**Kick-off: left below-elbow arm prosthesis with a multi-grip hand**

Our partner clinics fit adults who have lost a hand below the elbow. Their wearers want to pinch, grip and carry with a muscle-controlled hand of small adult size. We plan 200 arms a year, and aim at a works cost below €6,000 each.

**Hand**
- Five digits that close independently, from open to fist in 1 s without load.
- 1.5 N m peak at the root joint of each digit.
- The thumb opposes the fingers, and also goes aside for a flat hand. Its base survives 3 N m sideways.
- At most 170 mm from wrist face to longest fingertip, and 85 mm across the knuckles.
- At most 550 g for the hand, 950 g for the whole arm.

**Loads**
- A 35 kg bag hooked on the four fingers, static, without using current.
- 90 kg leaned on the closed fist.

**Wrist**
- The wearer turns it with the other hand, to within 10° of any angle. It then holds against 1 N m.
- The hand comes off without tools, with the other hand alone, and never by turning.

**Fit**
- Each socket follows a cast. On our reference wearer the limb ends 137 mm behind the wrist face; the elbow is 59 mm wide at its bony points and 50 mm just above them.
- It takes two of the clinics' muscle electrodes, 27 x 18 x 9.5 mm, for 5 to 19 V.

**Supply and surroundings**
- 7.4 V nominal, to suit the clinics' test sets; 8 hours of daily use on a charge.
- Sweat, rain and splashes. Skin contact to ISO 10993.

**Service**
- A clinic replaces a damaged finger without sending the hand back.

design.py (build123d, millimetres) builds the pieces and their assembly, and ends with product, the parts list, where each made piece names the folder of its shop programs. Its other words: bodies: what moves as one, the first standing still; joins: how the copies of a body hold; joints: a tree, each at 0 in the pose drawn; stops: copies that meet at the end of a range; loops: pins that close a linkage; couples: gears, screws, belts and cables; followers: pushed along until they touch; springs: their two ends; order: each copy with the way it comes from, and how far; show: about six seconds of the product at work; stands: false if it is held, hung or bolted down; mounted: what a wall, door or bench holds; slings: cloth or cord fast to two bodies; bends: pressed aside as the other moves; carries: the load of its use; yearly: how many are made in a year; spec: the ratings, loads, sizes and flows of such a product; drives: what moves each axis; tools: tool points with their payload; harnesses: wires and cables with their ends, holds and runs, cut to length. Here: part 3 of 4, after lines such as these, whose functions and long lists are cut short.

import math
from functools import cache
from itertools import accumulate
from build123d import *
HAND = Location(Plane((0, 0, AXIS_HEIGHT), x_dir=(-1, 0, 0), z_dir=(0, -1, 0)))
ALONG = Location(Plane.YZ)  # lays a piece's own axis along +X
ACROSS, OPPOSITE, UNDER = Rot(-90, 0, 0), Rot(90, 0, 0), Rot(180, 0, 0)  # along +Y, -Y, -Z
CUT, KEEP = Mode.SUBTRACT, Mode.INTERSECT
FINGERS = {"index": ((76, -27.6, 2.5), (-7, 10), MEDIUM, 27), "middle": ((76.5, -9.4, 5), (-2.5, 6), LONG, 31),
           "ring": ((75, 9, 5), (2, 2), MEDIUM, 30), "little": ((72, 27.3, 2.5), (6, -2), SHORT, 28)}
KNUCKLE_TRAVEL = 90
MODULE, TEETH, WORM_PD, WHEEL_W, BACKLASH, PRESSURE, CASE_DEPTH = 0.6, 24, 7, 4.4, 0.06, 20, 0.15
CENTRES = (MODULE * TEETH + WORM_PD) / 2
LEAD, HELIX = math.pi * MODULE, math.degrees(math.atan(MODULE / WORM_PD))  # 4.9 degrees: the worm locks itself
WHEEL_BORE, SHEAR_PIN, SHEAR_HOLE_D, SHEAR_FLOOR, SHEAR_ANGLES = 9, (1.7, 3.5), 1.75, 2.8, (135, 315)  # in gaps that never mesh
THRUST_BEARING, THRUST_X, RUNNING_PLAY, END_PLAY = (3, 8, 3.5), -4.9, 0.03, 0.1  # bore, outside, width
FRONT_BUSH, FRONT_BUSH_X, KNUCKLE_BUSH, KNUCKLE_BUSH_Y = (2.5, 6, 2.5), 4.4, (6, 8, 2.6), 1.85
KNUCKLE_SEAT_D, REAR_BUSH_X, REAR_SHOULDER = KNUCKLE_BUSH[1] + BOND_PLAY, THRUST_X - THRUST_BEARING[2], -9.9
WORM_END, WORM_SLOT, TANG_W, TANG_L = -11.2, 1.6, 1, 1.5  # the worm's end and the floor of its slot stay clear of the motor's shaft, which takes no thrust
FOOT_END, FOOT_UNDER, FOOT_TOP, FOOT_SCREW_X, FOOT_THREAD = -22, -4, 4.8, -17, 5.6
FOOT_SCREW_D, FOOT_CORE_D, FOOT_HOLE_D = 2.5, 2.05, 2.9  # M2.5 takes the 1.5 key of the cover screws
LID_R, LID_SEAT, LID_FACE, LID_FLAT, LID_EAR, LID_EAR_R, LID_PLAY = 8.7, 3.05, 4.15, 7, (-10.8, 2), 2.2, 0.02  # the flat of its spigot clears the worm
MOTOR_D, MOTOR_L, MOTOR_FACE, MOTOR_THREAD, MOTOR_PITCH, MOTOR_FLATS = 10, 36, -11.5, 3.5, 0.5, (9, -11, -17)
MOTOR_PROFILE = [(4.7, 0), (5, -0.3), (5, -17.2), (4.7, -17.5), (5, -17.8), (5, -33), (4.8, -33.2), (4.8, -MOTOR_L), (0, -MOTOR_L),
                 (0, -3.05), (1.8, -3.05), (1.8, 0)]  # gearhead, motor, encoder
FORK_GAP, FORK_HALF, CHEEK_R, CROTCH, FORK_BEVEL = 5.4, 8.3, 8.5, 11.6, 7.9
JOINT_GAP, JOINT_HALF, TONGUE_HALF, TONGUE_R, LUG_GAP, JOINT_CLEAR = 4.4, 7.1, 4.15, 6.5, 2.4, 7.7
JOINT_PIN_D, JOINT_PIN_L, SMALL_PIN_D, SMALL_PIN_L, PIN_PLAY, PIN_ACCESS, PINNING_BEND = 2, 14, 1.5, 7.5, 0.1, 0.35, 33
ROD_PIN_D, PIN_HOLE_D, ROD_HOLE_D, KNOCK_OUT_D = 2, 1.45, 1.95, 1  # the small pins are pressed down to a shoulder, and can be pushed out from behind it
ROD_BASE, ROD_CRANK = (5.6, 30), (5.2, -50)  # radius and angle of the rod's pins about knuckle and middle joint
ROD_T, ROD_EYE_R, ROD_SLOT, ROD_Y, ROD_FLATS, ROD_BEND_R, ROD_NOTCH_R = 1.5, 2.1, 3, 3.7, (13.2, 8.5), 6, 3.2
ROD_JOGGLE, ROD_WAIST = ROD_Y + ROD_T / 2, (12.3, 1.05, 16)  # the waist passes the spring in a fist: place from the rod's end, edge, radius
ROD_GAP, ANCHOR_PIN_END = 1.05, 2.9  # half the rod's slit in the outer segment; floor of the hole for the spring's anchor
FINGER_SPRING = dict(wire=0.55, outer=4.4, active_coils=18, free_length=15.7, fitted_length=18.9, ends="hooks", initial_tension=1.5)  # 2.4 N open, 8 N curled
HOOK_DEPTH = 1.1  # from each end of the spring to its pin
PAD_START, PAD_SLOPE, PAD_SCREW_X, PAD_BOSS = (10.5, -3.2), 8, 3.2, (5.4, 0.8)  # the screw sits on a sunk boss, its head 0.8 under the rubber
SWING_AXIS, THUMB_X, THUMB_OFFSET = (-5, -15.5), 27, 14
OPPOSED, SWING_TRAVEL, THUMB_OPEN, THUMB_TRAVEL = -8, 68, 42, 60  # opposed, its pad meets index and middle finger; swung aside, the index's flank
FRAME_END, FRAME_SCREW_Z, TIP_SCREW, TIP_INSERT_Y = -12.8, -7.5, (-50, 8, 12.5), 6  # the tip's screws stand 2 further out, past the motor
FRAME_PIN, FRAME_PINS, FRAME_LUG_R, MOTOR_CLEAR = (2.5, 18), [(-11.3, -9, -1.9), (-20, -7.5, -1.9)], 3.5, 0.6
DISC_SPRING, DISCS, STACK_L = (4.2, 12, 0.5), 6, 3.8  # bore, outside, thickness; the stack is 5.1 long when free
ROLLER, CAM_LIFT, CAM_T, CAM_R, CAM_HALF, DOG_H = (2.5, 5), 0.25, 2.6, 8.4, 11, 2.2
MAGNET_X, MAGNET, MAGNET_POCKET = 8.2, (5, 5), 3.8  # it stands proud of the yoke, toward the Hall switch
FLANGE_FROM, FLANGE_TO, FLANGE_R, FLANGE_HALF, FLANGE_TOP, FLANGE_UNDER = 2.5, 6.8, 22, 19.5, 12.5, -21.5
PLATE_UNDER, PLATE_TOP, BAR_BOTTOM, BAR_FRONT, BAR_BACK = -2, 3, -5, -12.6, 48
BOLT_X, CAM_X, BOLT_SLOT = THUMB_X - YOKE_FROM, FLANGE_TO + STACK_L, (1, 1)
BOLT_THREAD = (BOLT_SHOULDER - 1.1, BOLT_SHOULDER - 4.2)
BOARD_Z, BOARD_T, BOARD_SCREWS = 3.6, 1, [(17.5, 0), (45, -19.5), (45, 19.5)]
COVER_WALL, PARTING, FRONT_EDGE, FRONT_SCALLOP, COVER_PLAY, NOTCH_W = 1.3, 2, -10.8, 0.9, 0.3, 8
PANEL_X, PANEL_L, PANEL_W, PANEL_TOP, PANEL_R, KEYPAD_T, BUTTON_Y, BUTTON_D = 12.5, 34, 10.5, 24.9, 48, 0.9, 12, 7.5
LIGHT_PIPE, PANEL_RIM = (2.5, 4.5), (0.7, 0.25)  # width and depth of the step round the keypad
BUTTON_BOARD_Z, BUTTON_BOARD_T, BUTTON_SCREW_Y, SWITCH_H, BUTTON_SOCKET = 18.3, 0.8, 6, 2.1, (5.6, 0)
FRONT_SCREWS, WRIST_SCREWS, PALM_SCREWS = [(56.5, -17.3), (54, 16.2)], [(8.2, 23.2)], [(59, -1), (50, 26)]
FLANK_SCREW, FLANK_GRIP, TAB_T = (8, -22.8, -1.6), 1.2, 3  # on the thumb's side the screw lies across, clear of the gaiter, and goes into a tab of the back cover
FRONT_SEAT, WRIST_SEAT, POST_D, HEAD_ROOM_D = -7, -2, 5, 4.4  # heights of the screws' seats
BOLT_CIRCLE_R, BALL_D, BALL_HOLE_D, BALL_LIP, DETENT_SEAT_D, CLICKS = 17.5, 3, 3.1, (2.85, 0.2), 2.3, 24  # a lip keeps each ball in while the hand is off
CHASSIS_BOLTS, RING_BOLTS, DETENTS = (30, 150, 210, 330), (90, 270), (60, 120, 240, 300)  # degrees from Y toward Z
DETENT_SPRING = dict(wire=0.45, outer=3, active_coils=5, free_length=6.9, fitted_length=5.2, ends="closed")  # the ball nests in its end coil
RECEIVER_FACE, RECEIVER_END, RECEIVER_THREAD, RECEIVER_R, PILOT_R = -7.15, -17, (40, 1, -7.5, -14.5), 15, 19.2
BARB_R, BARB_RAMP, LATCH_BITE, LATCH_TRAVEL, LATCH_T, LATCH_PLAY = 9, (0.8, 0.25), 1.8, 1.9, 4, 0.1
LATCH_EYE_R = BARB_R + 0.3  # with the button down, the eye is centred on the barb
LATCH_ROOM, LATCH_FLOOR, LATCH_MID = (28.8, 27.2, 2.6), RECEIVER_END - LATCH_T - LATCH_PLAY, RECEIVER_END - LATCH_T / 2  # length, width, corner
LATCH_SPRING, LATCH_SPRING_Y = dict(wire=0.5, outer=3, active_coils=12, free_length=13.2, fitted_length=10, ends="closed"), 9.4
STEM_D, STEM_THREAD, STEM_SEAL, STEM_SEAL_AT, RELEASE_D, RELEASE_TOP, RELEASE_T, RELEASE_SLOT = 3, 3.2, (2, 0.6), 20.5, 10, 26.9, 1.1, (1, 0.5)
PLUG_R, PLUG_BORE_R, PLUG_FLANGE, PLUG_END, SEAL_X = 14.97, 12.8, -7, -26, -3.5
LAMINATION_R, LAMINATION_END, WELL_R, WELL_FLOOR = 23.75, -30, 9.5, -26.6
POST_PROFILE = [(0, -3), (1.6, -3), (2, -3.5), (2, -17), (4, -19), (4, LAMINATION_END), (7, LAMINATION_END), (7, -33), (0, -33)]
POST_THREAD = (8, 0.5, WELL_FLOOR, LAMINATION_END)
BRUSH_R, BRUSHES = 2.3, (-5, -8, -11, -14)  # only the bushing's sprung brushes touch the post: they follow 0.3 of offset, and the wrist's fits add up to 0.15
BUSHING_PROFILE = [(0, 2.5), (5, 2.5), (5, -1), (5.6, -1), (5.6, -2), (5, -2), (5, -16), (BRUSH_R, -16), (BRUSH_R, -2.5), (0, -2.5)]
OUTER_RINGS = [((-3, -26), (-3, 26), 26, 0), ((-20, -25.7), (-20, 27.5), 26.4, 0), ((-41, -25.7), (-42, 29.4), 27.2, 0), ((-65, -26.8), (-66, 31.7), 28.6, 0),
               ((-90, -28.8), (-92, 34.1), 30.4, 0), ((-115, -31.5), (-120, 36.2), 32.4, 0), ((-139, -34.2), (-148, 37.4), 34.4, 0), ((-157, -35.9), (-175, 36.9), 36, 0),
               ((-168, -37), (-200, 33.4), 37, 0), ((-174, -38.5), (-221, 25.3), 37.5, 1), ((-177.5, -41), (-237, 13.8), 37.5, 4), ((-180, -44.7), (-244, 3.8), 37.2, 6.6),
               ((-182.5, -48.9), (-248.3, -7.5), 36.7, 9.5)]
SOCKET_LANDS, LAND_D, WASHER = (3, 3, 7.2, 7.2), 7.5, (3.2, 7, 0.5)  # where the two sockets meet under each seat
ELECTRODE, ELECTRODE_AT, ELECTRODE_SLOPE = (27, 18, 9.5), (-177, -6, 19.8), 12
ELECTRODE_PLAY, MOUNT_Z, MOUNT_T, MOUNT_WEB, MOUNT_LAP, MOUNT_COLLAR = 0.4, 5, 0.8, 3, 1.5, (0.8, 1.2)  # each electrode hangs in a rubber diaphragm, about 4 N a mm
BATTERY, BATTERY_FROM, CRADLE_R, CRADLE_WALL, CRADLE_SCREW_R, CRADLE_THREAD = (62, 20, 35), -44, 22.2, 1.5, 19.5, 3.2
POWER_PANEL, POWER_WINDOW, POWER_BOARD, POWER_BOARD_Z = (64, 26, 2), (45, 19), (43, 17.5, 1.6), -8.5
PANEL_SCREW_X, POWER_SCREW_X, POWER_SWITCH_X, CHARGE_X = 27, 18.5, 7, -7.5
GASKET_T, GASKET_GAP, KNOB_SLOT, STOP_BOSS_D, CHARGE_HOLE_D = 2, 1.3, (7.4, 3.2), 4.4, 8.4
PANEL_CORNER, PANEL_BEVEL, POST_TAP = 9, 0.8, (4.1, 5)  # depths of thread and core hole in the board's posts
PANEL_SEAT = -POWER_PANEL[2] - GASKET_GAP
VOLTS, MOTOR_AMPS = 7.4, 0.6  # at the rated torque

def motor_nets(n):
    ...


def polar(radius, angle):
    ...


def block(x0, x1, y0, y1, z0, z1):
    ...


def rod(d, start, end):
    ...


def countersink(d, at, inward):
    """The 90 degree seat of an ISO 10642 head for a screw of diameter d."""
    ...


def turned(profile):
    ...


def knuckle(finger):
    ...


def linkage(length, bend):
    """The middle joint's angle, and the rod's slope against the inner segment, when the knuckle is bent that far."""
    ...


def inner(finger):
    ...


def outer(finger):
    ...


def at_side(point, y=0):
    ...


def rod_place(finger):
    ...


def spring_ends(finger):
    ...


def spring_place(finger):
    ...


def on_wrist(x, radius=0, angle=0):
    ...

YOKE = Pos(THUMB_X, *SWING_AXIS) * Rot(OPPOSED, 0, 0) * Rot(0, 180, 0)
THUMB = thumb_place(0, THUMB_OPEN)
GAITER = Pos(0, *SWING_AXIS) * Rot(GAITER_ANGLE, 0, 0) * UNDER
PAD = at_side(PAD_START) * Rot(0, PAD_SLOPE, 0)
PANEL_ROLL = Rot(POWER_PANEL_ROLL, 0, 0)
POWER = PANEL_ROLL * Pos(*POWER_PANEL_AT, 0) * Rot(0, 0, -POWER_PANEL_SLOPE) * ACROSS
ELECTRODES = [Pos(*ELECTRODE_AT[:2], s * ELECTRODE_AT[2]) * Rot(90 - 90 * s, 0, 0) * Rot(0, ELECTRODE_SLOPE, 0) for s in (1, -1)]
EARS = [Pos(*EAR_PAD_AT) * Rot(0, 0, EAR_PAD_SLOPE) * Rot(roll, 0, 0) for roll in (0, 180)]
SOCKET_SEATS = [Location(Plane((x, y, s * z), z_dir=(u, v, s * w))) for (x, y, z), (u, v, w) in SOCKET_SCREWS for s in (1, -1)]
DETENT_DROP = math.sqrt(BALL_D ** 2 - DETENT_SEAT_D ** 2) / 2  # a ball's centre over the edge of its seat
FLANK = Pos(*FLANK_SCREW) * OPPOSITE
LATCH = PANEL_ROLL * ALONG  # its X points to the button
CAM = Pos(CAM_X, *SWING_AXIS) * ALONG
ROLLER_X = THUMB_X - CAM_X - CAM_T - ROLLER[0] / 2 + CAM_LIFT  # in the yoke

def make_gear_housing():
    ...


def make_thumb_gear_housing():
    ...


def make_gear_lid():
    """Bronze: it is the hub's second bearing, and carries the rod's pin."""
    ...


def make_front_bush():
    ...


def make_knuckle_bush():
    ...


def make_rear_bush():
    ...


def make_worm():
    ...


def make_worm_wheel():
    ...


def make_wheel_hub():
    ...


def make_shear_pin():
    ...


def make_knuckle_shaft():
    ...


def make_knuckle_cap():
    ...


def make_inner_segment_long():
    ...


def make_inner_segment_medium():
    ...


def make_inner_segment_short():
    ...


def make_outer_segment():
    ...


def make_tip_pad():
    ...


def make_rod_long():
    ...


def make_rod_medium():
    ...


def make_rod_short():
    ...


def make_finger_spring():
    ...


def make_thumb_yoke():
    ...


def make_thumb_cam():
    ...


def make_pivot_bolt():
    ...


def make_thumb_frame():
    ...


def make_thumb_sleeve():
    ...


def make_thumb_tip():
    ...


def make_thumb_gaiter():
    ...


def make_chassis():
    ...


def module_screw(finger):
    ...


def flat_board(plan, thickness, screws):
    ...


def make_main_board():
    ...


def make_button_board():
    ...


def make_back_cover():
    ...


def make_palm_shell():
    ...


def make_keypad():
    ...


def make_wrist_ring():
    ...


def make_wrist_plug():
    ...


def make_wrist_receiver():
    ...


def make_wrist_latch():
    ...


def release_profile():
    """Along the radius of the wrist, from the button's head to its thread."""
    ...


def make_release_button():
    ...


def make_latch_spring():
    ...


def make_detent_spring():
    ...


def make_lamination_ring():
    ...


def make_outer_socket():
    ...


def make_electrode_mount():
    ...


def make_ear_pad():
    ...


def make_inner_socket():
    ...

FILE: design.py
def make_battery_cradle():
    length, thick, wide = BATTERY
    with BuildPart() as cradle:
        with BuildSketch(Plane.XY.offset(LAMINATION_END)):
            Circle(CRADLE_R)
            Circle(16, mode=CUT)
            with Locations((-CRADLE_SCREW_R, 0), (CRADLE_SCREW_R, 0)):
                Circle(2.4 / 2, mode=CUT)
        extrude(amount=-2.4)
        with BuildSketch(Plane.XY.offset(LAMINATION_END - 2.4)):
            RectangleRounded(thick + 1 + 2 * CRADLE_WALL, wide + 1 + 2 * CRADLE_WALL, 5.5)
            RectangleRounded(thick + 1, wide + 1, 4, mode=CUT)
        extrude(amount=BATTERY_FROM - length + 8 - LAMINATION_END)
        add(block(0, CRADLE_R, -12, 12, LAMINATION_END - 2.4, BATTERY_FROM - length), mode=CUT)  # open toward the power board
        for way in (1, -1):  # the pack's end stops
            add(block(-4, 4, way * (wide / 2 - 3), way * (wide / 2 + 1), BATTERY_FROM, BATTERY_FROM + 2))
    return cradle.part


def make_power_panel():
    board_top = POWER_BOARD_Z + POWER_BOARD[2]
    with BuildPart() as panel:
        with BuildSketch():
            RectangleRounded(*POWER_PANEL[:2], PANEL_CORNER)
        extrude(amount=-POWER_PANEL[2])
        chamfer(panel.edges().group_by(Axis.Z)[-1], PANEL_BEVEL)
        for x in (-POWER_SCREW_X, POWER_SCREW_X):
            add(rod(POST_D, (x, 0, -POWER_PANEL[2]), (x, 0, board_top)))
            for d, depth in zip((2, 1.6), POST_TAP):
                add(rod(d, (x, 0, board_top), (x, 0, board_top + depth)), mode=CUT)
        for x in (-PANEL_SCREW_X, PANEL_SCREW_X):
            add(rod(STOP_BOSS_D, (x, 0, -POWER_PANEL[2]), (x, 0, PANEL_SEAT)))
            add(countersink(2, (x, 0, 0), (0, 0, -1)), mode=CUT)
        with BuildSketch():
            with Locations((POWER_SWITCH_X, 0)):
                RectangleRounded(KNOB_SLOT[0], KNOB_SLOT[1] + 0.3, 1.1)
            with Locations((CHARGE_X, 0)):
                Circle(CHARGE_HOLE_D / 2)
            with Locations((-PANEL_SCREW_X, 0), (PANEL_SCREW_X, 0)):
                Circle(2.4 / 2)
        extrude(amount=PANEL_SEAT, mode=CUT)
    return panel.part


def make_panel_gasket():
    with BuildPart() as gasket:
        with BuildSketch():
            RectangleRounded(*POWER_PANEL[:2], PANEL_CORNER)
            with Locations((POWER_SWITCH_X, 0)):
                RectangleRounded(*KNOB_SLOT, 0.5, mode=CUT)
            for x, d in ((CHARGE_X, CHARGE_HOLE_D), (-POWER_SCREW_X, POST_D), (POWER_SCREW_X, POST_D), (-PANEL_SCREW_X, STOP_BOSS_D), (PANEL_SCREW_X, STOP_BOSS_D)):
                with Locations((x, 0)):
                    Circle(d / 2, mode=CUT)
        extrude(amount=GASKET_T)
    return gasket.part


def make_power_board():
    x, y = POWER_BOARD[0] / 2, POWER_BOARD[1] / 2
    return flat_board([(-x, -y), (x, -y), (x, y), (-x, y)], POWER_BOARD[2], [(-POWER_SCREW_X, 0), (POWER_SCREW_X, 0)])


# ---------------------------------------------------------------- bought parts
def make_gear_motor():
    across, start, end = MOTOR_FLATS
    with BuildPart() as motor:
        add(turned(MOTOR_PROFILE))
        for way in (1, -1):
            add(block(way * across / 2, way * MOTOR_D, -MOTOR_D, MOTOR_D, start, end), mode=CUT)
    return motor.part


def make_motor_shaft():
    with BuildPart() as shaft:
        add(rod(3.54, (0, 0, -3), (0, 0, -0.1)))
        add(block(-1.35, 1.35, -TANG_W / 2 + 0.01, TANG_W / 2 - 0.01, -0.1, TANG_L))
    return shaft.part


def washer(bore, outside, thickness):
    return turned([(bore / 2, 0), (outside / 2, 0), (outside / 2, thickness), (bore / 2, thickness)])


def make_thrust_seat():
    bore, outside, _ = THRUST_BEARING
    return washer(bore + 0.2, outside, 1)


def make_thrust_race():
    """The shaft washer with the caged balls."""
    bore, outside, width = THRUST_BEARING
    return washer(bore, outside - 0.2, width - 1.02)


def make_thumb_spring():
    """Disc springs, stacked rim to rim and bore to bore."""
    bore, outside, thickness = DISC_SPRING
    pitch = STACK_L / DISCS
    with BuildPart() as stack:
        with BuildSketch(Plane.XZ):
            for k in range(DISCS):
                a, b = (max(k * pitch - 0.02, 0), min((k + 1) * pitch + 0.02, STACK_L) - thickness)[::1 if k % 2 else -1]
                Polygon((bore / 2, a), (outside / 2, b), (outside / 2, b + thickness), (bore / 2, a + thickness), align=None)
        revolve(axis=Axis.Z)
    return stack.part


def countersunk_screw(d, length):
    with BuildPart() as screw:
        add(turned([(0, 0), (1.12 * d, 0), (d / 2, -0.62 * d), (d / 2, 0.1 * d - length), (0.4 * d, -length), (0, -length)]))
        with BuildSketch():
            RegularPolygon({2: 1.3, 2.5: 1.5, 3: 2}[d] / 2, 6, major_radius=False)
        extrude(amount=-0.4 * d, mode=CUT)
    return screw.part


def headed_screw(d, length, head_d, head_h, edge, key):
    with BuildPart() as screw:
        Cylinder(head_d / 2, head_h, align=(Align.CENTER, Align.CENTER, Align.MIN))
        fillet(screw.edges().sort_by(Axis.Z)[-1], edge)
        add(turned([(0, 0), (d / 2, 0), (d / 2, 0.12 * d - length), (0.38 * d, -length), (0, -length)]))
        with BuildSketch(Plane.XY.offset(head_h)):
            RegularPolygon(key / 2, 6, major_radius=False)
        extrude(amount=-0.6 * head_h, mode=CUT)
    return screw.part


def cap_screw(d, length):
    return headed_screw(d, length, {1.6: 3, 2: 3.8}[d], d, 0.15, 1.5)


def button_screw(length):
    return headed_screw(3, length, 5.7, 1.65, 1.4, 2)


def dowel(d, length):
    with BuildPart() as pin:
        Cylinder(d / 2, length, align=(Align.CENTER, Align.CENTER, Align.MIN))
        chamfer(pin.edges().filter_by(GeomType.CIRCLE), min(0.1 * d, 0.2))
    return pin.part


def insert(d, length):
    return turned([(d / 2, 0), (d / 2 + 0.5, 0), (d / 2 + 0.5, -length), (d / 2, -length)])


def make_ball():
    with BuildPart() as ball:
        Sphere(BALL_D / 2)
    return ball.part


def o_ring(bore, cord):
    with BuildPart() as seal:
        Torus((bore + cord) / 2, cord / 2)
    return seal.part


def make_battery():
    length, thick, wide = BATTERY
    with BuildPart() as pack:
        with BuildSketch():
            with Locations((-thick / 4 + 0.1, 0), (thick / 4 - 0.1, 0)):
                RectangleRounded(thick / 2 + 0.2, wide, 4)
        extrude(amount=4 - length)
        with BuildSketch(Plane.XY.offset(4 - length)):  # protection board under tape
            RectangleRounded(thick - 4, wide - 4, 2)
        extrude(amount=-4)
    return pack.part


def make_electrode():
    with BuildPart() as electrode:
        with BuildSketch():
            RectangleRounded(*ELECTRODE[:2], 3)
        extrude(amount=ELECTRODE[2] - 1)
        fillet(electrode.edges().group_by(Axis.Z)[-1], 1.5)
        with BuildSketch():  # three contacts on the skin
            with GridLocations(9, 0, 3, 1):
                RectangleRounded(4.5, 12, 1.5)
        extrude(amount=-1)
    return electrode.part

def make_contact_bushing():
    with BuildPart() as bushing:
        add(turned(BUSHING_PROFILE))
        with Locations(*[(BRUSH_R, 0, x) for x in BRUSHES]):
            Box(2 * (BRUSH_R - POST_PROFILE[2][0]), 1, 1.5)
    return bushing.part


def make_power_switch():
    with BuildPart() as switch:
        add(block(-5.8, 5.8, -2.7, 2.7, 0, 3.6))
        add(block(-0.25, 2.75, -1.5, 1.5, 3.6, 7.6))
    return switch.part


def make_charge_socket():
    return turned([(0, 0), (4, 0), (4, 2.8), (6, 2.8), (6, 3.6), (4, 3.6), (4, 6.6), (3.7, 6.9), (2.6, 6.9), (2.6, 6.1), (1, 6.1), (1, 6.7), (0, 6.7)])


# ---------------------------------------------------------------- assembly
DIGITS = [*FINGERS, "thumb"]
CARTRIDGES = [HAND * knuckle(f) for f in FINGERS] + [HAND * THUMB]
WHEEL_ANGLES = [bend for *_, bend in FINGERS.values()] + [-THUMB_OPEN]
WHEELS = [c * Rot(0, a % 60, 0) for c, a in zip(CARTRIDGES, WHEEL_ANGLES)]  # the thumb's wheel is set one flat on, so that it uses the same teeth
BORES = [c * Pos(0, 0, CENTRES) * ALONG for c in CARTRIDGES]
WORMS = [b * Rot(0, 0, 90 - TEETH * a) for b, a in zip(BORES, WHEEL_ANGLES)]
WRIST = HAND * ALONG
RELEASE = HAND * LATCH * Pos(0, 0, LATCH_MID) * ALONG
LATCH_SPRINGS = [RELEASE * Pos(way * LATCH_SPRING_Y, 0, -LATCH_ROOM[0] / 2) for way in (1, -1)]
BUTTON_BOARD = HAND * Pos(PANEL_X, 0, BUTTON_BOARD_Z)
POWER_BOARD_TOP = HAND * POWER * Pos(0, 0, POWER_BOARD_Z + POWER_BOARD[2])
PACK = HAND * PANEL_ROLL * on_wrist(BATTERY_FROM)

if __name__ == "__main__":
    housing, lid, worm, wheel, shaft, cap = make_gear_housing(), make_gear_lid(), make_worm(), make_worm_wheel(), make_knuckle_shaft(), make_knuckle_cap()
    hub, shear_pin, motor, motor_shaft, ball, electrode = make_wheel_hub(), make_shear_pin(), make_gear_motor(), make_motor_shaft(), make_ball(), make_electrode()
    medium, medium_rod, tip, pad, spring = make_inner_segment_medium(), make_rod_medium(), make_outer_segment(), make_tip_pad(), make_finger_spring()
    front_bush, rear_bush, knuckle_bush, thrust_seat, thrust_race = make_front_bush(), make_rear_bush(), make_knuckle_bush(), make_thrust_seat(), make_thrust_race()
    pin, sunk, socket_cap, brass, detent = (cache(f) for f in (dowel, countersunk_screw, cap_screw, insert, make_detent_spring))
    mount, ear_pad, latch_spring, socket_washer = make_electrode_mount(), make_ear_pad(), make_latch_spring(), washer(*WASHER)
    assembly = Compound(children=[
        HAND * make_outer_socket(),  # Outer socket-1
        HAND * make_inner_socket(),  # Inner socket-1
        *[HAND * seat * Pos(0, 0, WASHER[2]) * button_screw(6) for seat in SOCKET_SEATS[:2]],  # Front socket screw
        *[HAND * seat * Pos(0, 0, WASHER[2]) * button_screw(10) for seat in SOCKET_SEATS[2:]],  # Rear socket screw
        *[HAND * seat * socket_washer for seat in SOCKET_SEATS],  # Socket washer
        *[HAND * seat * Pos(0, 0, -land) * brass(3, 3) for seat, land in zip(SOCKET_SEATS, SOCKET_LANDS)],  # Socket insert
        *[HAND * ear * ear_pad for ear in EARS],  # Ear pad
        *[HAND * place * electrode for place in ELECTRODES],  # Electrode
        *[HAND * place * Pos(0, 0, MOUNT_Z) * mount for place in ELECTRODES],  # Electrode mount
        HAND * PANEL_ROLL * ALONG * make_lamination_ring(),  # Lamination ring-1
        HAND * PANEL_ROLL * ALONG * make_battery_cradle(),  # Battery cradle-1
        *[HAND * PANEL_ROLL * on_wrist(LAMINATION_END - 2.4, CRADLE_SCREW_R, a) * UNDER * socket_cap(2, 5) for a in (0, 180)],  # Cradle screw
        PACK * make_battery(),  # Battery-1
        HAND * POWER * make_power_panel(),  # Power panel-1
        HAND * POWER * Pos(0, 0, -POWER_PANEL[2] - GASKET_T) * make_panel_gasket(),  # Panel gasket-1
        HAND * POWER * Pos(0, 0, POWER_BOARD_Z) * make_power_board(),  # Power board-1
        POWER_BOARD_TOP * Pos(POWER_SWITCH_X, 0, 0) * make_power_switch(),  # Power switch-1
        POWER_BOARD_TOP * Pos(CHARGE_X, 0, 0) * make_charge_socket(),  # Charge socket-1
        *[BUTTON_BOARD * Pos(0, s * BUTTON_SCREW_Y, BUTTON_BOARD_T) * UNDER * brass(2, 3) for s in (1, -1)],  # Board insert
        *[HAND * POWER * Pos(s * POWER_SCREW_X, 0, POWER_BOARD_Z) * UNDER * socket_cap(2, 5) for s in (1, -1)],  # Power board screw
        *[BUTTON_BOARD * Pos(0, s * BUTTON_SCREW_Y, 0) * UNDER * socket_cap(2, 4) for s in (1, -1)],  # Board screw
        *[HAND * Pos(x, y, BOARD_Z + BOARD_T) * socket_cap(2, 4) for x, y in BOARD_SCREWS],  # Board screw
        *[HAND * POWER * Pos(s * PANEL_SCREW_X, 0, PANEL_SEAT) * brass(2, 3) for s in (1, -1)],  # Panel insert
        *[HAND * POWER * Pos(s * PANEL_SCREW_X, 0, 0) * sunk(2, 6) for s in (1, -1)],  # Panel screw
        WRIST * make_wrist_receiver(),  # Wrist receiver-1
        WRIST * turned(POST_PROFILE),  # Contact post-1
        WRIST * make_wrist_plug(),  # Wrist plug-1
        HAND * on_wrist(SEAL_X) * o_ring(40, 1.5),  # Wrist seal-1
        HAND * LATCH * make_wrist_latch(),  # Wrist latch-1
        *[place * latch_spring for place in LATCH_SPRINGS],  # Latch spring
        RELEASE * make_release_button(),  # Release button-1
        RELEASE * Pos(0, 0, STEM_SEAL_AT) * o_ring(*STEM_SEAL),  # Button seal-1
        *[HAND * on_wrist(RECEIVER_FACE + DETENT_DROP, BOLT_CIRCLE_R, a) * ball for a in DETENTS],  # Detent ball
        *[HAND * on_wrist(-DETENT_SPRING["fitted_length"], BOLT_CIRCLE_R, a) * detent() for a in DETENTS],  # Detent spring
        WRIST * make_wrist_ring(),  # Wrist ring-1
        WRIST * make_contact_bushing(),  # Contact bushing-1
        *[HAND * on_wrist(FLANGE_FROM - 0.1, BOLT_CIRCLE_R, a) * sunk(2.5, 6) for a in RING_BOLTS],  # Ring screw
        HAND * make_chassis(),  # Chassis-1
        *[HAND * on_wrist(FLANGE_TO, BOLT_CIRCLE_R, a) * sunk(2.5, 12) for a in CHASSIS_BOLTS],  # Chassis screw
        HAND * Pos(0, 0, BOARD_Z) * make_main_board(),  # Main board-1
        *[c * housing for c in CARTRIDGES[:4]],  # Gear housing
        CARTRIDGES[4] * make_thumb_gear_housing(),  # Thumb gear housing-1
        *[c * lid for c in CARTRIDGES],  # Gear lid
        *[c * at_side(LID_EAR, LID_FACE) * ACROSS * socket_cap(1.6, 5) for c in CARTRIDGES],  # Lid screw
        *[b * Pos(0, 0, MOTOR_FACE) * motor for b in BORES],  # Gear motor
        *[w * Pos(0, 0, MOTOR_FACE) * motor_shaft for w in WORMS],  # Motor shaft
        *[w * worm for w in WORMS],  # Worm
        *[b * Pos(0, 0, FRONT_BUSH_X) * front_bush for b in BORES],  # Front bush
        *[b * rear_bush for b in BORES],  # Rear bush
        *[b * Pos(0, 0, REAR_BUSH_X) * thrust_seat for b in BORES],  # Thrust bearing seat
        *[b * Pos(0, 0, THRUST_X) * UNDER * thrust_race for b in BORES],  # Thrust bearing race
        *[c * OPPOSITE * Pos(0, 0, KNUCKLE_BUSH_Y) * knuckle_bush for c in CARTRIDGES],  # Knuckle bush
        *[w * ACROSS * wheel for w in WHEELS],  # Worm wheel
        *[w * ACROSS * hub for w in WHEELS],  # Wheel hub
        *[w * ACROSS * Rot(0, 0, a) * Pos(SHEAR_FLOOR, 0, 0) * ALONG * shear_pin for w in WHEELS for a in SHEAR_ANGLES],  # Shear pin
        *[w * ACROSS * shaft for w in WHEELS],  # Knuckle shaft
        *[w * way * cap for w in WHEELS[:4] for way in (OPPOSITE, ACROSS)],  # Knuckle cap
        *[w * way * Pos(0, 0, FORK_HALF) * sunk(2, 4) for w in WHEELS for way in (OPPOSITE, ACROSS)],  # Knuckle screw
        *[HAND * module_screw(f) * sunk(FOOT_SCREW_D, 8) for f in FINGERS],  # Module screw
        HAND * THUMB * Pos(FOOT_SCREW_X, 0, FRAME_SCREW_Z) * UNDER * sunk(FOOT_SCREW_D, 8),  # Thumb screw-1
        HAND * inner("index") * medium,  # Inner segment medium-1
        HAND * inner("middle") * make_inner_segment_long(),  # Inner segment long-1
        HAND * inner("ring") * medium,  # Inner segment medium-2
        HAND * inner("little") * make_inner_segment_short(),  # Inner segment short-1
        HAND * rod_place("index") * medium_rod,  # Rod medium-1
        HAND * rod_place("middle") * make_rod_long(),  # Rod long-1
        HAND * rod_place("ring") * medium_rod,  # Rod medium-2
        HAND * rod_place("little") * make_rod_short(),  # Rod short-1
        *[HAND * outer(f) * tip for f in FINGERS],  # Outer segment
        *[HAND * outer(f) * PAD * pad for f in FINGERS],  # Tip pad
        *[HAND * outer(f) * PAD * Pos(PAD_SCREW_X, 0, 0) * UNDER * socket_cap(1.6, 4) for f in FINGERS],  # Pad screw
        *[HAND * outer(f) * PAD * Pos(PAD_SCREW_X, 0, PAD_BOSS[1]) * UNDER * brass(1.6, 3) for f in FINGERS],  # Pad insert
        *[HAND * spring_place(f) * spring for f in FINGERS],  # Finger spring
        *[HAND * outer(f) * Pos(0, -JOINT_PIN_L / 2, 0) * ACROSS * pin(JOINT_PIN_D, JOINT_PIN_L) for f in FINGERS],  # Joint pin
        *[HAND * outer(f) * at_side(polar(*ROD_CRANK), -TONGUE_HALF) * ACROSS * pin(ROD_PIN_D, SMALL_PIN_L) for f in FINGERS],  # Rod pin
        *[HAND * end * Pos(0, y, 0) * OPPOSITE * pin(SMALL_PIN_D, SMALL_PIN_L) for f in FINGERS for end, y in zip(spring_ends(f), (ANCHOR_PIN_END, SMALL_PIN_L - TONGUE_HALF))],  # Spring pin
        HAND * YOKE * make_thumb_yoke(),  # Thumb yoke-1
        HAND * Pos(BOLT_X, *SWING_AXIS) * ALONG * make_pivot_bolt(),  # Pivot bolt-1
        *[HAND * YOKE * Pos(ROLLER_X, 0, 0) * way * Pos(0, 0, FORK_HALF - ROLLER[1]) * pin(*ROLLER) for way in (OPPOSITE, ACROSS)],  # Cam roller
        HAND * YOKE * Pos(MAGNET_X, MAGNET_POCKET - FORK_HALF, 0) * OPPOSITE * pin(*MAGNET),  # Thumb magnet-1
        HAND * CAM * make_thumb_cam(),  # Thumb cam-1
        HAND * CAM * Pos(0, 0, -STACK_L) * make_thumb_spring(),  # Thumb spring-1
        HAND * THUMB * make_thumb_frame(),  # Thumb frame-1
        *[HAND * THUMB * Pos(at) * ACROSS * pin(*FRAME_PIN) for at in FRAME_PINS],  # Frame pin
        HAND * THUMB * make_thumb_sleeve(),  # Thumb sleeve-1
        HAND * THUMB * make_thumb_tip(),  # Thumb tip-1
        *[HAND * THUMB * at_side(TIP_SCREW[::2]) * way * Pos(0, 0, TIP_SCREW[1] - 0.3) * socket_cap(1.6, 4) for way in (OPPOSITE, ACROSS)],  # Pad screw
        *[HAND * THUMB * at_side(TIP_SCREW[::2]) * way * Pos(0, 0, TIP_INSERT_Y) * brass(1.6, 3) for way in (OPPOSITE, ACROSS)],  # Pad insert
        HAND * GAITER * make_thumb_gaiter(),  # Thumb gaiter-1
        HAND * make_back_cover(),  # Back cover-1
        HAND * make_keypad(),  # Keypad-1
        HAND * Pos(PANEL_X, 0, PANEL_TOP + 0.1) * UNDER * pin(*LIGHT_PIPE),  # Light pipe-1
        BUTTON_BOARD * make_button_board(),  # Button board-1
        HAND * make_palm_shell(),  # Palm shell-1
        *[HAND * Pos(x, y, z) * UNDER * brass(2, 4) for places, z in ((FRONT_SCREWS, PLATE_TOP), (WRIST_SCREWS, PARTING)) for x, y in places],  # Cover insert
        HAND * FLANK * brass(2, 3),  # Flank insert-1
        HAND * FLANK * Pos(0, 0, FLANK_GRIP) * socket_cap(2, 4),  # Flank screw-1
        *[HAND * Pos(x, y, FRONT_SEAT) * UNDER * socket_cap(2, 14) for x, y in FRONT_SCREWS],  # Front cover screw
        *[HAND * Pos(x, y, WRIST_SEAT) * UNDER * socket_cap(2, 8) for x, y in WRIST_SCREWS],  # Rear cover screw
        *[HAND * Pos(x, y, FRONT_SEAT) * UNDER * socket_cap(2, 5) for x, y in PALM_SCREWS],  # Palm screw
    ])


def spot(place, *point):
    return list((place * Pos(*point or (0, 0, 0))).position)


def toward(place, *way):
    return list((place * Pos(*way)).position - place.position)


def copies(name, *numbers):
    return [f"{name}-{n}" for n in numbers]


def put(names, place, *way, **more):
    """A step of the order: the copies come in from that far off, in the frame of place."""
    return {"put": [names] if isinstance(names, str) else names, "from": list(Vector(toward(place, *way)).normalized()), "travel": Vector(*way).length, **more}


def made(material, finish, *names, **more):
    return {name: {"folder": name.lower().replace(" ", "_"), "material": material, "finish": finish, **more} for name in names}


def bought(what, *names, **more):
    return {name: {"bought": what, **more} for name in names}


def thread(male, d, pitch, start, end):
    return [{"male": male, "d": d, "pitch": pitch, "from": [0, 0, start], "to": [0, 0, end]}]


SIZES = ["medium-1", "long-1", "medium-2", "short-1"]
HOUSINGS = copies("Gear housing", 1, 2, 3, 4) + ["Thumb gear housing-1"]
FOOT_SCREWS = copies("Module screw", 1, 2, 3, 4) + ["Thumb screw-1"]
ALLOY, NYLON, RUBBER = "aluminium 7075-T6", "#1d1f22 plastic", "black rubber"
# Worm, bushes and knuckle pass 37%: 0.056 N m at the gearhead is 0.5 at the knuckle (2.1 W out of 4.4 W in), and the 1.7 A limit gives 1.5.
MOTOR = "coreless planetary gear motor 10 x 36, 7.4 V 2.1 W, three stages 54:1, 480 rpm free, 0.056 N m at 360 rpm and 0.6 A, 0.17 N m briefly at 1.7 A, with magnetic encoder"
PIECES = {
    **made("PA12", "#30353b paint", "Outer socket"), **made("PA12", "#1d1f22 paint", "Inner socket"),
    **made("PA12", NYLON, "Battery cradle", "Back cover", "Palm shell", "Thumb frame", "Outer segment",
           "Inner segment long", "Inner segment medium", "Inner segment short"),
    **made("rubber NBR", RUBBER, "Tip pad", "Thumb tip", "Keypad", "Thumb sleeve", "Thumb gaiter", "Electrode mount"),  # 50 Shore A; it takes glue, which silicone doesn't
    **made("foam", RUBBER, "Panel gasket", "Ear pad"),  # closed cells
    **made(ALLOY, "aluminium", "Gear housing"),
    **made(ALLOY, "black anodised", "Chassis", "Thumb yoke", "Thumb gear housing"),
    **made("aluminium 6061-T6", "aluminium", "Wrist ring"), **made("aluminium 6061-T6", "black anodised", "Power panel"),
    **made("aluminium 6061-T6", "black anodised", "Lamination ring", threads=thread(False, *RECEIVER_THREAD) + thread(False, *POST_THREAD)),
    **made("stainless steel 420", "stainless steel", "Wrist receiver", threads=thread(True, *RECEIVER_THREAD)),
    **made("phosphor bronze", "bronze", "Gear lid", "Front bush", "Rear bush", "Knuckle bush", "Wrist latch", "Worm wheel"),
    **made("case-hardening steel 16MnCr5", "polished steel", "Worm"), **made("brass C360", "brass", "Shear pin"),
    **made("alloy steel 42CrMo4", "nickel", "Wheel hub", "Knuckle cap"),  # bought hardened and tempered, 30 HRC
    **made("stainless steel 420", "stainless steel", "Knuckle shaft", "Thumb cam"),
    **made("stainless steel 304", "stainless steel", "Wrist plug"),
    **made("stainless steel 303", "stainless steel", "Release button", threads=thread(True, 2, 0.4, release_profile()[-4][1], release_profile()[-1][1])),
    **made("alloy steel 42CrMo4", "nickel", "Pivot bolt", threads=thread(True, 3, 0.5, *BOLT_THREAD)),  # from the same bar as the wheel hubs
    **made("stainless spring steel 301", "stainless steel", "Rod long", "Rod medium", "Rod short"),
    **made("stainless steel 304", "stainless steel", "Finger spring", "Latch spring", "Detent spring"),
    **made("FR4", "green", "Main board", "Button board", "Power board"),  # lacquered against water; their plugs are greased
    **bought(MOTOR, "Gear motor", material="steel", finish="stainless steel", grams=16.5, threads=thread(True, MOTOR_D, MOTOR_PITCH, 0, -MOTOR_THREAD)),
    **bought(MOTOR, "Motor shaft", material="steel", finish="steel", grams=0.3),
    **bought("thrust ball bearing BA 3, 3 x 8 x 3.5, 720 N static", "Thrust bearing seat", "Thrust bearing race", material="steel", finish="steel"),
    **bought("stack of 6 disc springs 12 x 4.2 x 0.5 in series, 5.1 free, 245 N at 3.8", "Thumb spring", material="spring steel", finish="blackened steel"),
    **bought("myoelectric electrode 27 x 18 x 9.5, 5 to 19 V, with lead", "Electrode", material="ABS", finish="grey plastic", grams=4.4),
    **bought("lithium polymer pack 2S, 7.4 V 2200 mAh, 8 A, with protection board and thermistor", "Battery", material="cell in aluminium foil", finish="#2d62a8 plastic", grams=84),
    **bought("coaxial wrist plug, 4 poles, 4 A (slip ring post)", "Contact post", material="brass", finish="gold", grams=5, threads=thread(True, *POST_THREAD)),
    **bought("coaxial wrist bushing, 4 poles, 4 A (slip ring brushes)", "Contact bushing", material="PBT-GF30", finish="black plastic", grams=3),
    **bought("sealed slide switch SPDT, 12 V 0.3 A, surface mount", "Power switch", material="PA6", finish="black plastic", grams=0.5),
    **bought("magnetic charging socket 8 mm, potted, with a sealing flange of 12 mm, 3 poles, 12 V 2 A", "Charge socket", material="brass", finish="nickel", grams=1.5),
    **bought("light pipe 2.5 x 4.5", "Light pipe", material="PC", finish="clear"),
    **bought("ISO7380 M3x6", "Front socket screw", finish="stainless steel"), **bought("ISO7380 M3x10", "Rear socket screw", finish="stainless steel"),
    **bought("ISO4762 M1.6x5", "Lid screw"), **bought("ISO4762 M1.6x4", "Pad screw", finish="blackened steel"),
    **bought("ISO4762 M2x4", "Board screw", "Flank screw"), **bought("ISO4762 M2x5", "Cradle screw", "Power board screw"), **bought("ISO4762 M2x5", "Palm screw", finish="blackened steel"),
    **bought("ISO4762 M2x8", "Rear cover screw", finish="blackened steel"), **bought("ISO4762 M2x14", "Front cover screw", finish="blackened steel"),
    **bought("ISO10642 M2x4", "Knuckle screw"), **bought("ISO10642 M2x6", "Panel screw"), **bought("ISO10642 M2.5x6", "Ring screw"),
    **bought("ISO10642 M2.5x12", "Chassis screw"), **bought("ISO10642 M2.5x8", "Thumb screw", "Module screw"), **bought("ISO7089 M3", "Socket washer", finish="stainless steel"),  # the module screws are of class 10.9
    **bought("INSERT M1.6x3", "Pad insert"), **bought("INSERT M2x3", "Board insert", "Panel insert", "Flank insert"), **bought("INSERT M2x4", "Cover insert"), **bought("INSERT M3x3", "Socket insert"),
    **bought("hardened dowel pin 2.5 m6 x 5", "Cam roller", material="hardened steel, 60 HRC", finish="steel"),
    **bought("hardened hinge pin 1.5 x 7.5, stainless, knurled for 1.5 at one end", "Spring pin", material="hardened stainless steel, 50 HRC", finish="stainless steel"),
    **bought("hardened hinge pin 2 x 7.5, stainless, knurled for 1.5 at one end", "Rod pin", material="hardened stainless steel, 50 HRC", finish="stainless steel"),
    **bought("hardened hinge pin 2 x 14, stainless, knurled for 2.5 at one end", "Joint pin", material="hardened stainless steel, 50 HRC", finish="stainless steel"),
    **bought("ISO2338 2.5x18", "Frame pin"), **bought("BALL 3", "Detent ball"), **bought("MAGNET 5x5", "Thumb magnet"), **bought("ORING 40x1.5", "Wrist seal"), **bought("ORING 2x0.6", "Button seal"),
}
PIECES["Chassis"]["threads"] = [{"male": False, "d": 3, "pitch": 0.5, "from": [FLANGE_FROM, *SWING_AXIS], "to": [FLANGE_TO, *SWING_AXIS]}]
PIECES["Wrist latch"]["threads"] = [{"male": False, "d": 2, "pitch": 0.4, "from": [LATCH_ROOM[0] / 2, 0, LATCH_MID], "to": [LATCH_EYE_R + LATCH_TRAVEL, 0, LATCH_MID]}]


def cartridge_case(n):
    return [HOUSINGS[n - 1], f"Gear lid-{n}", f"Lid screw-{n}", f"Gear motor-{n}", FOOT_SCREWS[n - 1], f"Front bush-{n}", f"Rear bush-{n}", f"Knuckle bush-{n}", f"Thrust bearing seat-{n}"]


def cartridge_output(n):
    return [f"Worm wheel-{n}", f"Wheel hub-{n}", f"Knuckle shaft-{n}", *copies("Shear pin", 2 * n - 1, 2 * n), *copies("Knuckle screw", 2 * n - 1, 2 * n)]


def cartridge_steps(n):
    c = CARTRIDGES[n - 1]
    wheel_steps = [{"put": [f"Wheel hub-{n}"]}, put(f"Worm wheel-{n}", c, 0, 10, 0),
                   *[put(f"Shear pin-{2 * n - 1 + k}", WHEELS[n - 1] * ACROSS, *polar(8, angle), 0) for k, angle in enumerate(SHEAR_ANGLES)]]
    return [{"put": [HOUSINGS[n - 1]]}, put(f"Knuckle bush-{n}", c, 0, 14, 0), put(f"Front bush-{n}", c, -32, 0, 0),
            {"group": f"wheel {n}", "steps": wheel_steps}, put(f"@wheel {n}", c, 0, 14, 0),
            put(f"Worm-{n}", c, -30, 0, 0, lead=LEAD, at=spot(BORES[n - 1])), put([f"Thrust bearing race-{n}", f"Thrust bearing seat-{n}"], c, -20, 0, 0),
            put(f"Rear bush-{n}", c, -16, 0, 0), put([f"Gear motor-{n}", f"Motor shaft-{n}"], c, -16, 0, 0), put(f"Gear lid-{n}", c, 0, 8, 0), put(f"Lid screw-{n}", c, 0, 10, 0)]


def finger_steps(n, finger):
    c, a, b, size = CARTRIDGES[n - 1], HAND * inner(finger), HAND * outer(finger), SIZES[n - 1]
    tip_steps = [{"put": [f"Outer segment-{n}"]}, put(f"Spring pin-{2 * n}", b, 0, -10, 0),
                 put(f"Pad insert-{n}", b * PAD, 0, 0, -8), put(f"Tip pad-{n}", b * PAD, 0, 0, -8), put(f"Pad screw-{n}", b * PAD, 0, 0, -10)]
    return cartridge_steps(n) + [
        put(f"Rod {size}", c, 0, 8, 0), put(f"Inner segment {size}", HAND * rod_place(finger), 55, 0, 0), put(f"Knuckle shaft-{n}", c, 0, 18, 0),
        put(f"Knuckle cap-{2 * n - 1}", c, 0, -6, 0), put(f"Knuckle cap-{2 * n}", c, 0, 6, 0), put(f"Knuckle screw-{2 * n - 1}", c, 0, -6, 0), put(f"Knuckle screw-{2 * n}", c, 0, 6, 0),
        put(f"Finger spring-{n}", HAND * spring_place(finger), 0, 0, 30), put(f"Spring pin-{2 * n - 1}", a, 0, -12, 0),
        # the spring lies slack until the joint is pinned, and is then hooked on through the window in the finger's back
        {"group": f"fingertip {n}", "steps": tip_steps}, put(f"@fingertip {n}", b, 20, 0, 0, aside={f"Finger spring-{n}": toward(HAND * spring_place(finger), 0, 0, -2 * HOOK_DEPTH)}),
        put(f"Joint pin-{n}", b, 0, -16, 0), put(f"Rod pin-{n}", b, 0, -16, 0)]


def thumb_steps():
    c, y = CARTRIDGES[4], HAND * YOKE
    yoke_steps = [{"put": ["Thumb yoke-1"]}, put("Thumb magnet-1", y, 0, -5, 0), put(copies("Cam roller", 1, 2), y, 5, 0, 0)]
    return cartridge_steps(5) + [
        put("Thumb frame-1", c, -45, 0, 0), put("Thumb screw-1", c, 0, 0, -12), put(copies("Frame pin", 1, 2), c, 0, -22, 0), put("Pad insert-5", c, 0, -8, 0), put("Pad insert-6", c, 0, 8, 0),
        {"group": "yoke", "steps": yoke_steps}, put("@yoke", y, 0, 0, -25),
        put("Knuckle shaft-5", c, 0, 18, 0), put("Knuckle screw-9", c, 0, -6, 0), put("Knuckle screw-10", c, 0, 6, 0),
        put("Thumb sleeve-1", c, -95, 0, 0), put("Thumb tip-1", c, -35, 0, 0), put("Pad screw-5", c, 0, -8, 0), put("Pad screw-6", c, 0, 8, 0)]


BODIES = {
    "socket": ["Outer socket-1"],
    "hand": ["Wrist plug-1", "Wrist seal-1", "Wrist ring-1", "Contact bushing-1", "Chassis-1", "Main board-1", "Pivot bolt-1", "Thumb spring-1", "Back cover-1", "Palm shell-1",
             "Flank insert-1", "Flank screw-1", "Rear cover screw-1", "Thumb gaiter-1", "Keypad-1", "Light pipe-1", "Button board-1", *copies("Cover insert", 1, 2, 3),
             *copies("Board insert", 1, 2), *copies("Board screw", 1, 2, 3, 4, 5), *[c for name in ("Ring screw", "Front cover screw", "Palm screw") for c in copies(name, 1, 2)],
             *[c for name in ("Detent spring", "Chassis screw") for c in copies(name, 1, 2, 3, 4)], *[c for n in (1, 2, 3, 4) for c in cartridge_case(n)]],
    "latch": ["Wrist latch-1", "Release button-1", "Button seal-1"],
    **{f"wrist ball {n}": [f"Detent ball-{n}"] for n in (1, 2, 3, 4)}, "thumb cam": ["Thumb cam-1"],
    "thumb yoke": ["Thumb yoke-1", "Thumb magnet-1", *copies("Cam roller", 1, 2), *cartridge_output(5)],
    "thumb": ["Thumb frame-1", "Thumb sleeve-1", "Thumb tip-1", *copies("Frame pin", 1, 2), *copies("Pad screw", 5, 6), *copies("Pad insert", 5, 6), *cartridge_case(5)],
}
ARM_AXIS, BALL_LIFT = toward(HAND, 1, 0, 0), BALL_D / 2 - DETENT_DROP
JOINTS = [
    {"name": "wrist", "type": "hinge", "on": "socket", "moves": "hand", "at": spot(HAND, (RECEIVER_FACE + RECEIVER_END) / 2, 0, 0), "axis": ARM_AXIS, "holds_by": ["Detent ball-1", "Wrist receiver-1"]},
    {"name": "release", "type": "slide", "on": "socket", "moves": "latch", "at": spot(RELEASE), "axis": toward(RELEASE, 0, 0, 1), "range": [-LATCH_TRAVEL, 0]},
    *[{"name": f"wrist click {n}", "type": "slide", "on": "hand", "moves": f"wrist ball {n}", "at": spot(HAND * on_wrist(RECEIVER_FACE + DETENT_DROP, BOLT_CIRCLE_R, a)),
       "axis": ARM_AXIS, "range": [0, BALL_LIFT + 0.1]} for n, a in enumerate(DETENTS, 1)],
    {"name": "thumb swing", "type": "hinge", "on": "hand", "moves": "thumb yoke", "at": spot(HAND * YOKE), "axis": ARM_AXIS, "range": [-SWING_TRAVEL, 0],
     "holds_by": ["Cam roller-1", "Thumb cam-1"]},
    {"name": "thumb click", "type": "slide", "on": "hand", "moves": "thumb cam", "at": spot(HAND * CAM, 0, 0, CAM_T / 2), "axis": ARM_AXIS, "range": [-CAM_LIFT - 0.1, 0]},
    {"name": "thumb", "type": "hinge", "on": "thumb yoke", "moves": "thumb", "at": spot(CARTRIDGES[4]), "axis": toward(CARTRIDGES[4], 0, -1, 0),
     "range": [THUMB_OPEN - THUMB_TRAVEL, THUMB_OPEN]},
]
SPRINGS = [
    *[{"copy": f"Latch spring-{n}", "from": ["socket", spot(place)], "to": ["latch", spot(place, 0, 0, LATCH_SPRING["fitted_length"])]} for n, place in enumerate(LATCH_SPRINGS, 1)],
    {"copy": "Thumb spring-1", "from": ["hand", spot(HAND * CAM, 0, 0, -STACK_L)], "to": ["thumb cam", spot(HAND * CAM)]},
    *[{"copy": f"Detent spring-{n}", "from": [f"wrist ball {n}", spot(HAND * on_wrist(-DETENT_SPRING["fitted_length"], BOLT_CIRCLE_R, a))],
       "to": ["hand", spot(HAND * on_wrist(0, BOLT_CIRCLE_R, a))]} for n, a in enumerate(DETENTS, 1)],
]
LOOPS = []
for n, (finger, (_, _, length, bend)) in enumerate(FINGERS.items(), 1):
    base, end, middle = CARTRIDGES[n - 1], HAND * outer(finger), linkage(length, bend)[0]
    axis = toward(base, 0, 1, 0)
    BODIES[f"{finger} inner"] = [f"Inner segment {SIZES[n - 1]}", *cartridge_output(n), *copies("Knuckle cap", 2 * n - 1, 2 * n), f"Finger spring-{n}", f"Spring pin-{2 * n - 1}", f"Joint pin-{n}"]
    BODIES[f"{finger} outer"] = [f"Outer segment-{n}", f"Tip pad-{n}", f"Pad screw-{n}", f"Pad insert-{n}", f"Rod pin-{n}", f"Spring pin-{2 * n}"]
    BODIES[f"{finger} rod"] = [f"Rod {SIZES[n - 1]}"]
    JOINTS += [{"name": finger, "type": "hinge", "on": "hand", "moves": f"{finger} inner", "at": spot(base), "axis": axis, "range": [-bend, KNUCKLE_TRAVEL - bend]},
               {"name": f"{finger} tip", "type": "hinge", "on": f"{finger} inner", "moves": f"{finger} outer", "at": spot(end), "axis": axis},
               {"name": f"{finger} rod", "type": "hinge", "on": "hand", "moves": f"{finger} rod", "at": spot(base * at_side(polar(*ROD_BASE), ROD_Y + ROD_T / 2)), "axis": axis}]
    LOOPS.append({"between": [f"{finger} rod", f"{finger} outer"], "at": spot(end * at_side(polar(*ROD_CRANK), ROD_Y + ROD_T / 2 - ROD_JOGGLE)), "axis": axis})
    coil_at = HAND * spring_place(finger)
    SPRINGS.append({"copy": f"Finger spring-{n}", "from": [f"{finger} inner", spot(coil_at)], "to": [f"{finger} outer", spot(coil_at, 0, 0, FINGER_SPRING["fitted_length"])]})
for n, digit in enumerate(DIGITS, 1):
    BODIES[f"{digit} worm"] = [f"Worm-{n}", f"Motor shaft-{n}", f"Thrust bearing race-{n}"]
    JOINTS.append({"name": f"{digit} worm", "type": "hinge", "on": "thumb" if digit == "thumb" else "hand", "moves": f"{digit} worm", "at": spot(BORES[n - 1]), "axis": toward(BORES[n - 1], 0, 0, 1)})

# Every thread is set in medium-strength locker: the screws, the pivot bolt, the contact post, the receiver, the release button and the motors.
JOINS = [["Lamination ring-1", "Outer socket-1", "glue"], ["Battery-1", "Battery cradle-1", "glue"],  # the pack sits on stretch-release tape
         ["Light pipe-1", "Back cover-1", "glue"], ["Contact bushing-1", "Wrist ring-1", "glue"],
         ["Power switch-1", "Power board-1", "solder"], ["Charge socket-1", "Power board-1", "solder"],
         ["Thumb magnet-1", "Thumb yoke-1", "glue"], ["Thumb sleeve-1", "Thumb frame-1", "press"], ["Keypad-1", "Back cover-1", "glue"],
         ["Thumb gaiter-1", "Palm shell-1", "glue"], ["Thumb gaiter-1", "Thumb sleeve-1", "glue"]]
for n in (1, 2):
    JOINS += [[f"Electrode-{n}", f"Electrode mount-{n}", "glue"], [f"Electrode mount-{n}", "Inner socket-1", "glue"], [f"Cam roller-{n}", "Thumb yoke-1", "glue"],
              [f"Ear pad-{n}", "Inner socket-1", "glue"], [f"Frame pin-{n}", HOUSINGS[4], "press"], [f"Frame pin-{n}", "Thumb frame-1", "press"]]
for host, pressed in (("Inner socket-1", copies("Socket insert", 1, 2, 3, 4)), ("Outer socket-1", copies("Panel insert", 1, 2)),
                      ("Thumb frame-1", copies("Pad insert", 5, 6)), *[(f"Outer segment-{n}", [f"Pad insert-{n}"]) for n in (1, 2, 3, 4)],
                      ("Back cover-1", copies("Board insert", 1, 2) + copies("Cover insert", 1, 2, 3) + ["Flank insert-1"])):
    JOINS += [[name, host, "press"] for name in pressed]  # knurled inserts, pressed in hot
for n in range(1, 6):
    JOINS += [[f"Front bush-{n}", HOUSINGS[n - 1], "glue"], [f"Knuckle bush-{n}", HOUSINGS[n - 1], "glue"]]
    JOINS += [[f"Knuckle shaft-{n}", seat, "glue"] for seat in [f"Wheel hub-{n}", *(copies("Knuckle cap", 2 * n - 1, 2 * n) if n < 5 else ["Thumb yoke-1"])]]  # the flats carry the torque
    JOINS += [[name, seat, "glue"] for name in copies("Shear pin", 2 * n - 1, 2 * n) for seat in (f"Wheel hub-{n}", f"Worm wheel-{n}")]
for n, size in enumerate(SIZES, 1):
    JOINS += [[f"Joint pin-{n}", f"Inner segment {size}", "press"], [f"Spring pin-{2 * n - 1}", f"Inner segment {size}", "press"], [f"Spring pin-{2 * n}", f"Outer segment-{n}", "press"],
              [f"Rod pin-{n}", f"Outer segment-{n}", "press"], [f"Tip pad-{n}", f"Outer segment-{n}", "glue"],
              *[[name, f"Inner segment {size}", "glue"] for name in copies("Knuckle cap", 2 * n - 1, 2 * n)]]

WRIST_STEPS = [
    {"put": ["Wrist plug-1"]}, put("Wrist seal-1", HAND, 8, 0, 0), put(copies("Detent ball", 1, 2, 3, 4), HAND, 12, 0, 0), put(copies("Detent spring", 1, 2, 3, 4), HAND, 8, 0, 0),
    {"group": "ring", "steps": [{"put": ["Wrist ring-1"]}, put("Contact bushing-1", HAND, -6, 0, 0)]}, put("@ring", HAND, 20, 0, 0), put(copies("Ring screw", 1, 2), HAND, 10, 0, 0)]
COVER_STEPS = [{"put": ["Back cover-1"]}, put(copies("Cover insert", 1, 2, 3) + copies("Board insert", 1, 2), HAND, 0, 0, -25), put("Flank insert-1", HAND, 0, -8, 0),
               put("Keypad-1", HAND, 0, 0, 8), put("Light pipe-1", HAND, 0, 0, 8), put("Button board-1", HAND, 0, 0, -20), put(copies("Board screw", 1, 2), HAND, 0, 0, -25)]
HAND_STEPS = [
    *WRIST_STEPS, put("Chassis-1", HAND, 8, 0, 0), put(copies("Chassis screw", 1, 2, 3, 4), HAND, 75, 0, 0),
    put("Thumb spring-1", HAND, 0, 0, -25), put("Thumb cam-1", HAND, 0, 0, -30),
    {"group": "thumb", "steps": thumb_steps()}, {"put": ["@thumb"], "path": [toward(HAND, 1.3, 0, 0), toward(HAND * YOKE, 0, 0, 30)]}, put("Pivot bolt-1", HAND, 45, 0, 0),
    put("Main board-1", HAND, 0, 0, 25), put(copies("Board screw", 3, 4, 5), HAND, 0, 0, 28),
    *[step for n, f in enumerate(FINGERS, 1) for step in ({"group": f, "steps": finger_steps(n, f)}, put(f"@{f}", CARTRIDGES[n - 1], 60, 0, 0), put(f"Module screw-{n}", CARTRIDGES[n - 1], 0, 0, -14))],
    {"group": "back cover", "steps": COVER_STEPS}, put("@back cover", HAND, 0, 0, 30),
    {"group": "palm", "steps": [{"put": ["Palm shell-1"]}, put("Thumb gaiter-1", HAND * GAITER, 0, 0, 20)]},
    {"put": ["@palm"], "path": [toward(HAND, 0, 0, -6), toward(HAND * YOKE, -2, 0, 15), toward(CARTRIDGES[4], -70, 0, 0), toward(HAND, 0, 0, -30)]},
    put(copies("Front cover screw", 1, 2) + ["Rear cover screw-1"] + copies("Palm screw", 1, 2), HAND, 0, 0, -35), put("Flank screw-1", HAND, 0, -10, 0)]
FOREARM_STEPS = [
    {"put": ["Outer socket-1"]}, put(copies("Panel insert", 1, 2), HAND * POWER, 0, 0, 8),
    {"group": "battery", "steps": [{"put": ["Lamination ring-1"]}, put("Contact post-1", HAND, -32, 0, 0), put("Battery cradle-1", HAND, -10, 0, 0),
                                   put(copies("Cradle screw", 1, 2), HAND, -80, 0, 0), put("Battery-1", HAND, -65, 0, 0)]},
    put("@battery", HAND, 110, 0, 0),
    {"group": "inner socket", "steps": [{"put": ["Inner socket-1"]}, *[put(f"{name}-{n}", HAND * p, 0, 0, 18) for n, p in enumerate(ELECTRODES, 1) for name in ("Electrode mount", "Electrode")],
                                        *[put(f"Socket insert-{n}", HAND * p, 0, 0, 12) for n, p in enumerate(SOCKET_SEATS, 1)],
                                        *[put(f"Ear pad-{n}", HAND * p, 0, 0, -15) for n, p in enumerate(EARS, 1)]]},
    put("@inner socket", HAND, -60, -80, 0, turn={"at": spot(HAND, *OUTER_RINGS[-1][0], 0), "axis": toward(HAND, 0, 0, 1), "angle": 60}),
    *[put(f"Socket washer-{n}", HAND * p, 0, 0, 6) for n, p in enumerate(SOCKET_SEATS, 1)],
    *[put(screw, HAND * p, 0, 0, 14) for screw, p in zip(copies("Front socket screw", 1, 2) + copies("Rear socket screw", 1, 2), SOCKET_SEATS)],
    {"group": "power panel", "steps": [
        {"put": ["Power panel-1"]}, put("Panel gasket-1", HAND * POWER, 0, 0, -8),
        {"group": "power board", "steps": [{"put": ["Power board-1"]}, put(["Power switch-1", "Charge socket-1"], HAND * POWER, 0, 0, 6)]},
        put("@power board", HAND * POWER, 0, 0, -10), put(copies("Power board screw", 1, 2), HAND * POWER, 0, 0, -14)]},
    put("@power panel", HAND * POWER, 0, 0, 20), put(copies("Panel screw", 1, 2), HAND * POWER, 0, 0, 8)]
ORDER = FOREARM_STEPS + [{"group": "latch", "steps": [{"put": ["Wrist latch-1"]}, put(copies("Latch spring", 1, 2), RELEASE, 0, 0, -10)]},
                         put("@latch", HAND, 25, 0, 0), put("Wrist receiver-1", HAND, 20, 0, 0),
                         {"group": "hand", "steps": HAND_STEPS}, put("@hand", HAND, 30, 0, 0, aside={"Wrist latch-1": toward(RELEASE, 0, 0, -LATCH_BITE)}),
                         {"group": "button", "steps": [{"put": ["Release button-1"]}, put("Button seal-1", RELEASE, 0, 0, -12)]}, put("@button", RELEASE, 0, 0, 20)]


def leads(copy, place, at, out, row, pitch):
    return {"on": copy, "by": "lead", "at": spot(place, *at), "out": toward(place, *out), "row": toward(place, *row), "pitch": pitch}


def socket_on(board, ref, **more):
    return {"board": f"{board} board-1", "ref": ref, **more}


def harness(name, after, start, end, way, nets, size, colours, amps, **more):
    """Wires from pin to like pin between two ends; amps holds the currents that count, by net."""
    wires = [[net, f"a.{k}", f"b.{k}", f"{size} {colour}", amps.get(net, 0.01)] for k, (net, colour) in enumerate(zip(nets, colours.split()), 1)]
    return {"name": name, "after": after, "ends": {"a": start, "b": end}, "runs": [["a", *way, "b"]], "wires": wires, **more}


def through(place, *points):
    return [spot(place, *point) for point in points]


def motor_harness(n, after, way, **more):
    motor = leads(f"Gear motor-{n}", CARTRIDGES[n - 1], (MOTOR_FACE - MOTOR_L, 0, CENTRES), (-1, 0, 0), (0, -1, 0), 0.7)
    return harness(f"{DIGITS[n - 1].title()} motor", after, motor, socket_on("Main", f"J{n}", keyed="numbered label", **{"after": "Board screw-3"} if n == 5 else {}), way, motor_nets(n), "AWG32 flex",
                   "red black blue orange white yellow", {f"MA{n}": MOTOR_AMPS, f"MB{n}": MOTOR_AMPS}, **more)


# Rails.  PACK 7.4 V: 2S pack with its own cut-off, 8 A -> Battery harness -> power board, fuse F1 4 A.
#         CHARGE 9.5 V from the adapter: charge socket -> D1 -> charge controller U1 of the power board, 0.5 A up to 8.4 V; D2 turns Q1 off meanwhile.
#         VBAT 7.4 V, 3 A with all five at rated torque, 4 A peak: Q1, which the power switch turns off (this is the stop) -> Forearm harness -> slip ring -> Wrist harness -> main board.
#         +3V3, 60 mA: U7 on the main board, for controller, encoders and Hall switch.  VEL 7.4 V, 2 mA: R3 on the power board, for the electrodes.
# Motors. Index, middle, ring, little, thumb: bridges U1 to U5 (4 A each, limited to 1.7 A) -> J1 to J5 -> pins 1 and 2 of each motor's harness.
#         The digits close together at 0.6 A at most, and are then drawn tight two at a time, 0.15 s each (3.4 A), so that each reaches its 1.5 N m.
#         Plugs and wires bear 0.6 A without end.  No brakes: the worms lock, and keep each digit tight.
#         Encoders: pins 3 to 6 of the same plugs -> controller U6, which counts from where each digit, opened past its range at 0.3 A, meets its gear housing or yoke.
# Inputs. Two electrodes -> J3, J4 of the power board -> slip ring -> U6.  Thumb swing: Hall switch U8 over the yoke's magnet.  Buttons and lamp: Keypad harness -> J7.
ROLLED, SUPPLY = HAND * PANEL_ROLL, dict.fromkeys(("PACK", "VBAT", "GND"), len(DIGITS) * MOTOR_AMPS / 2)
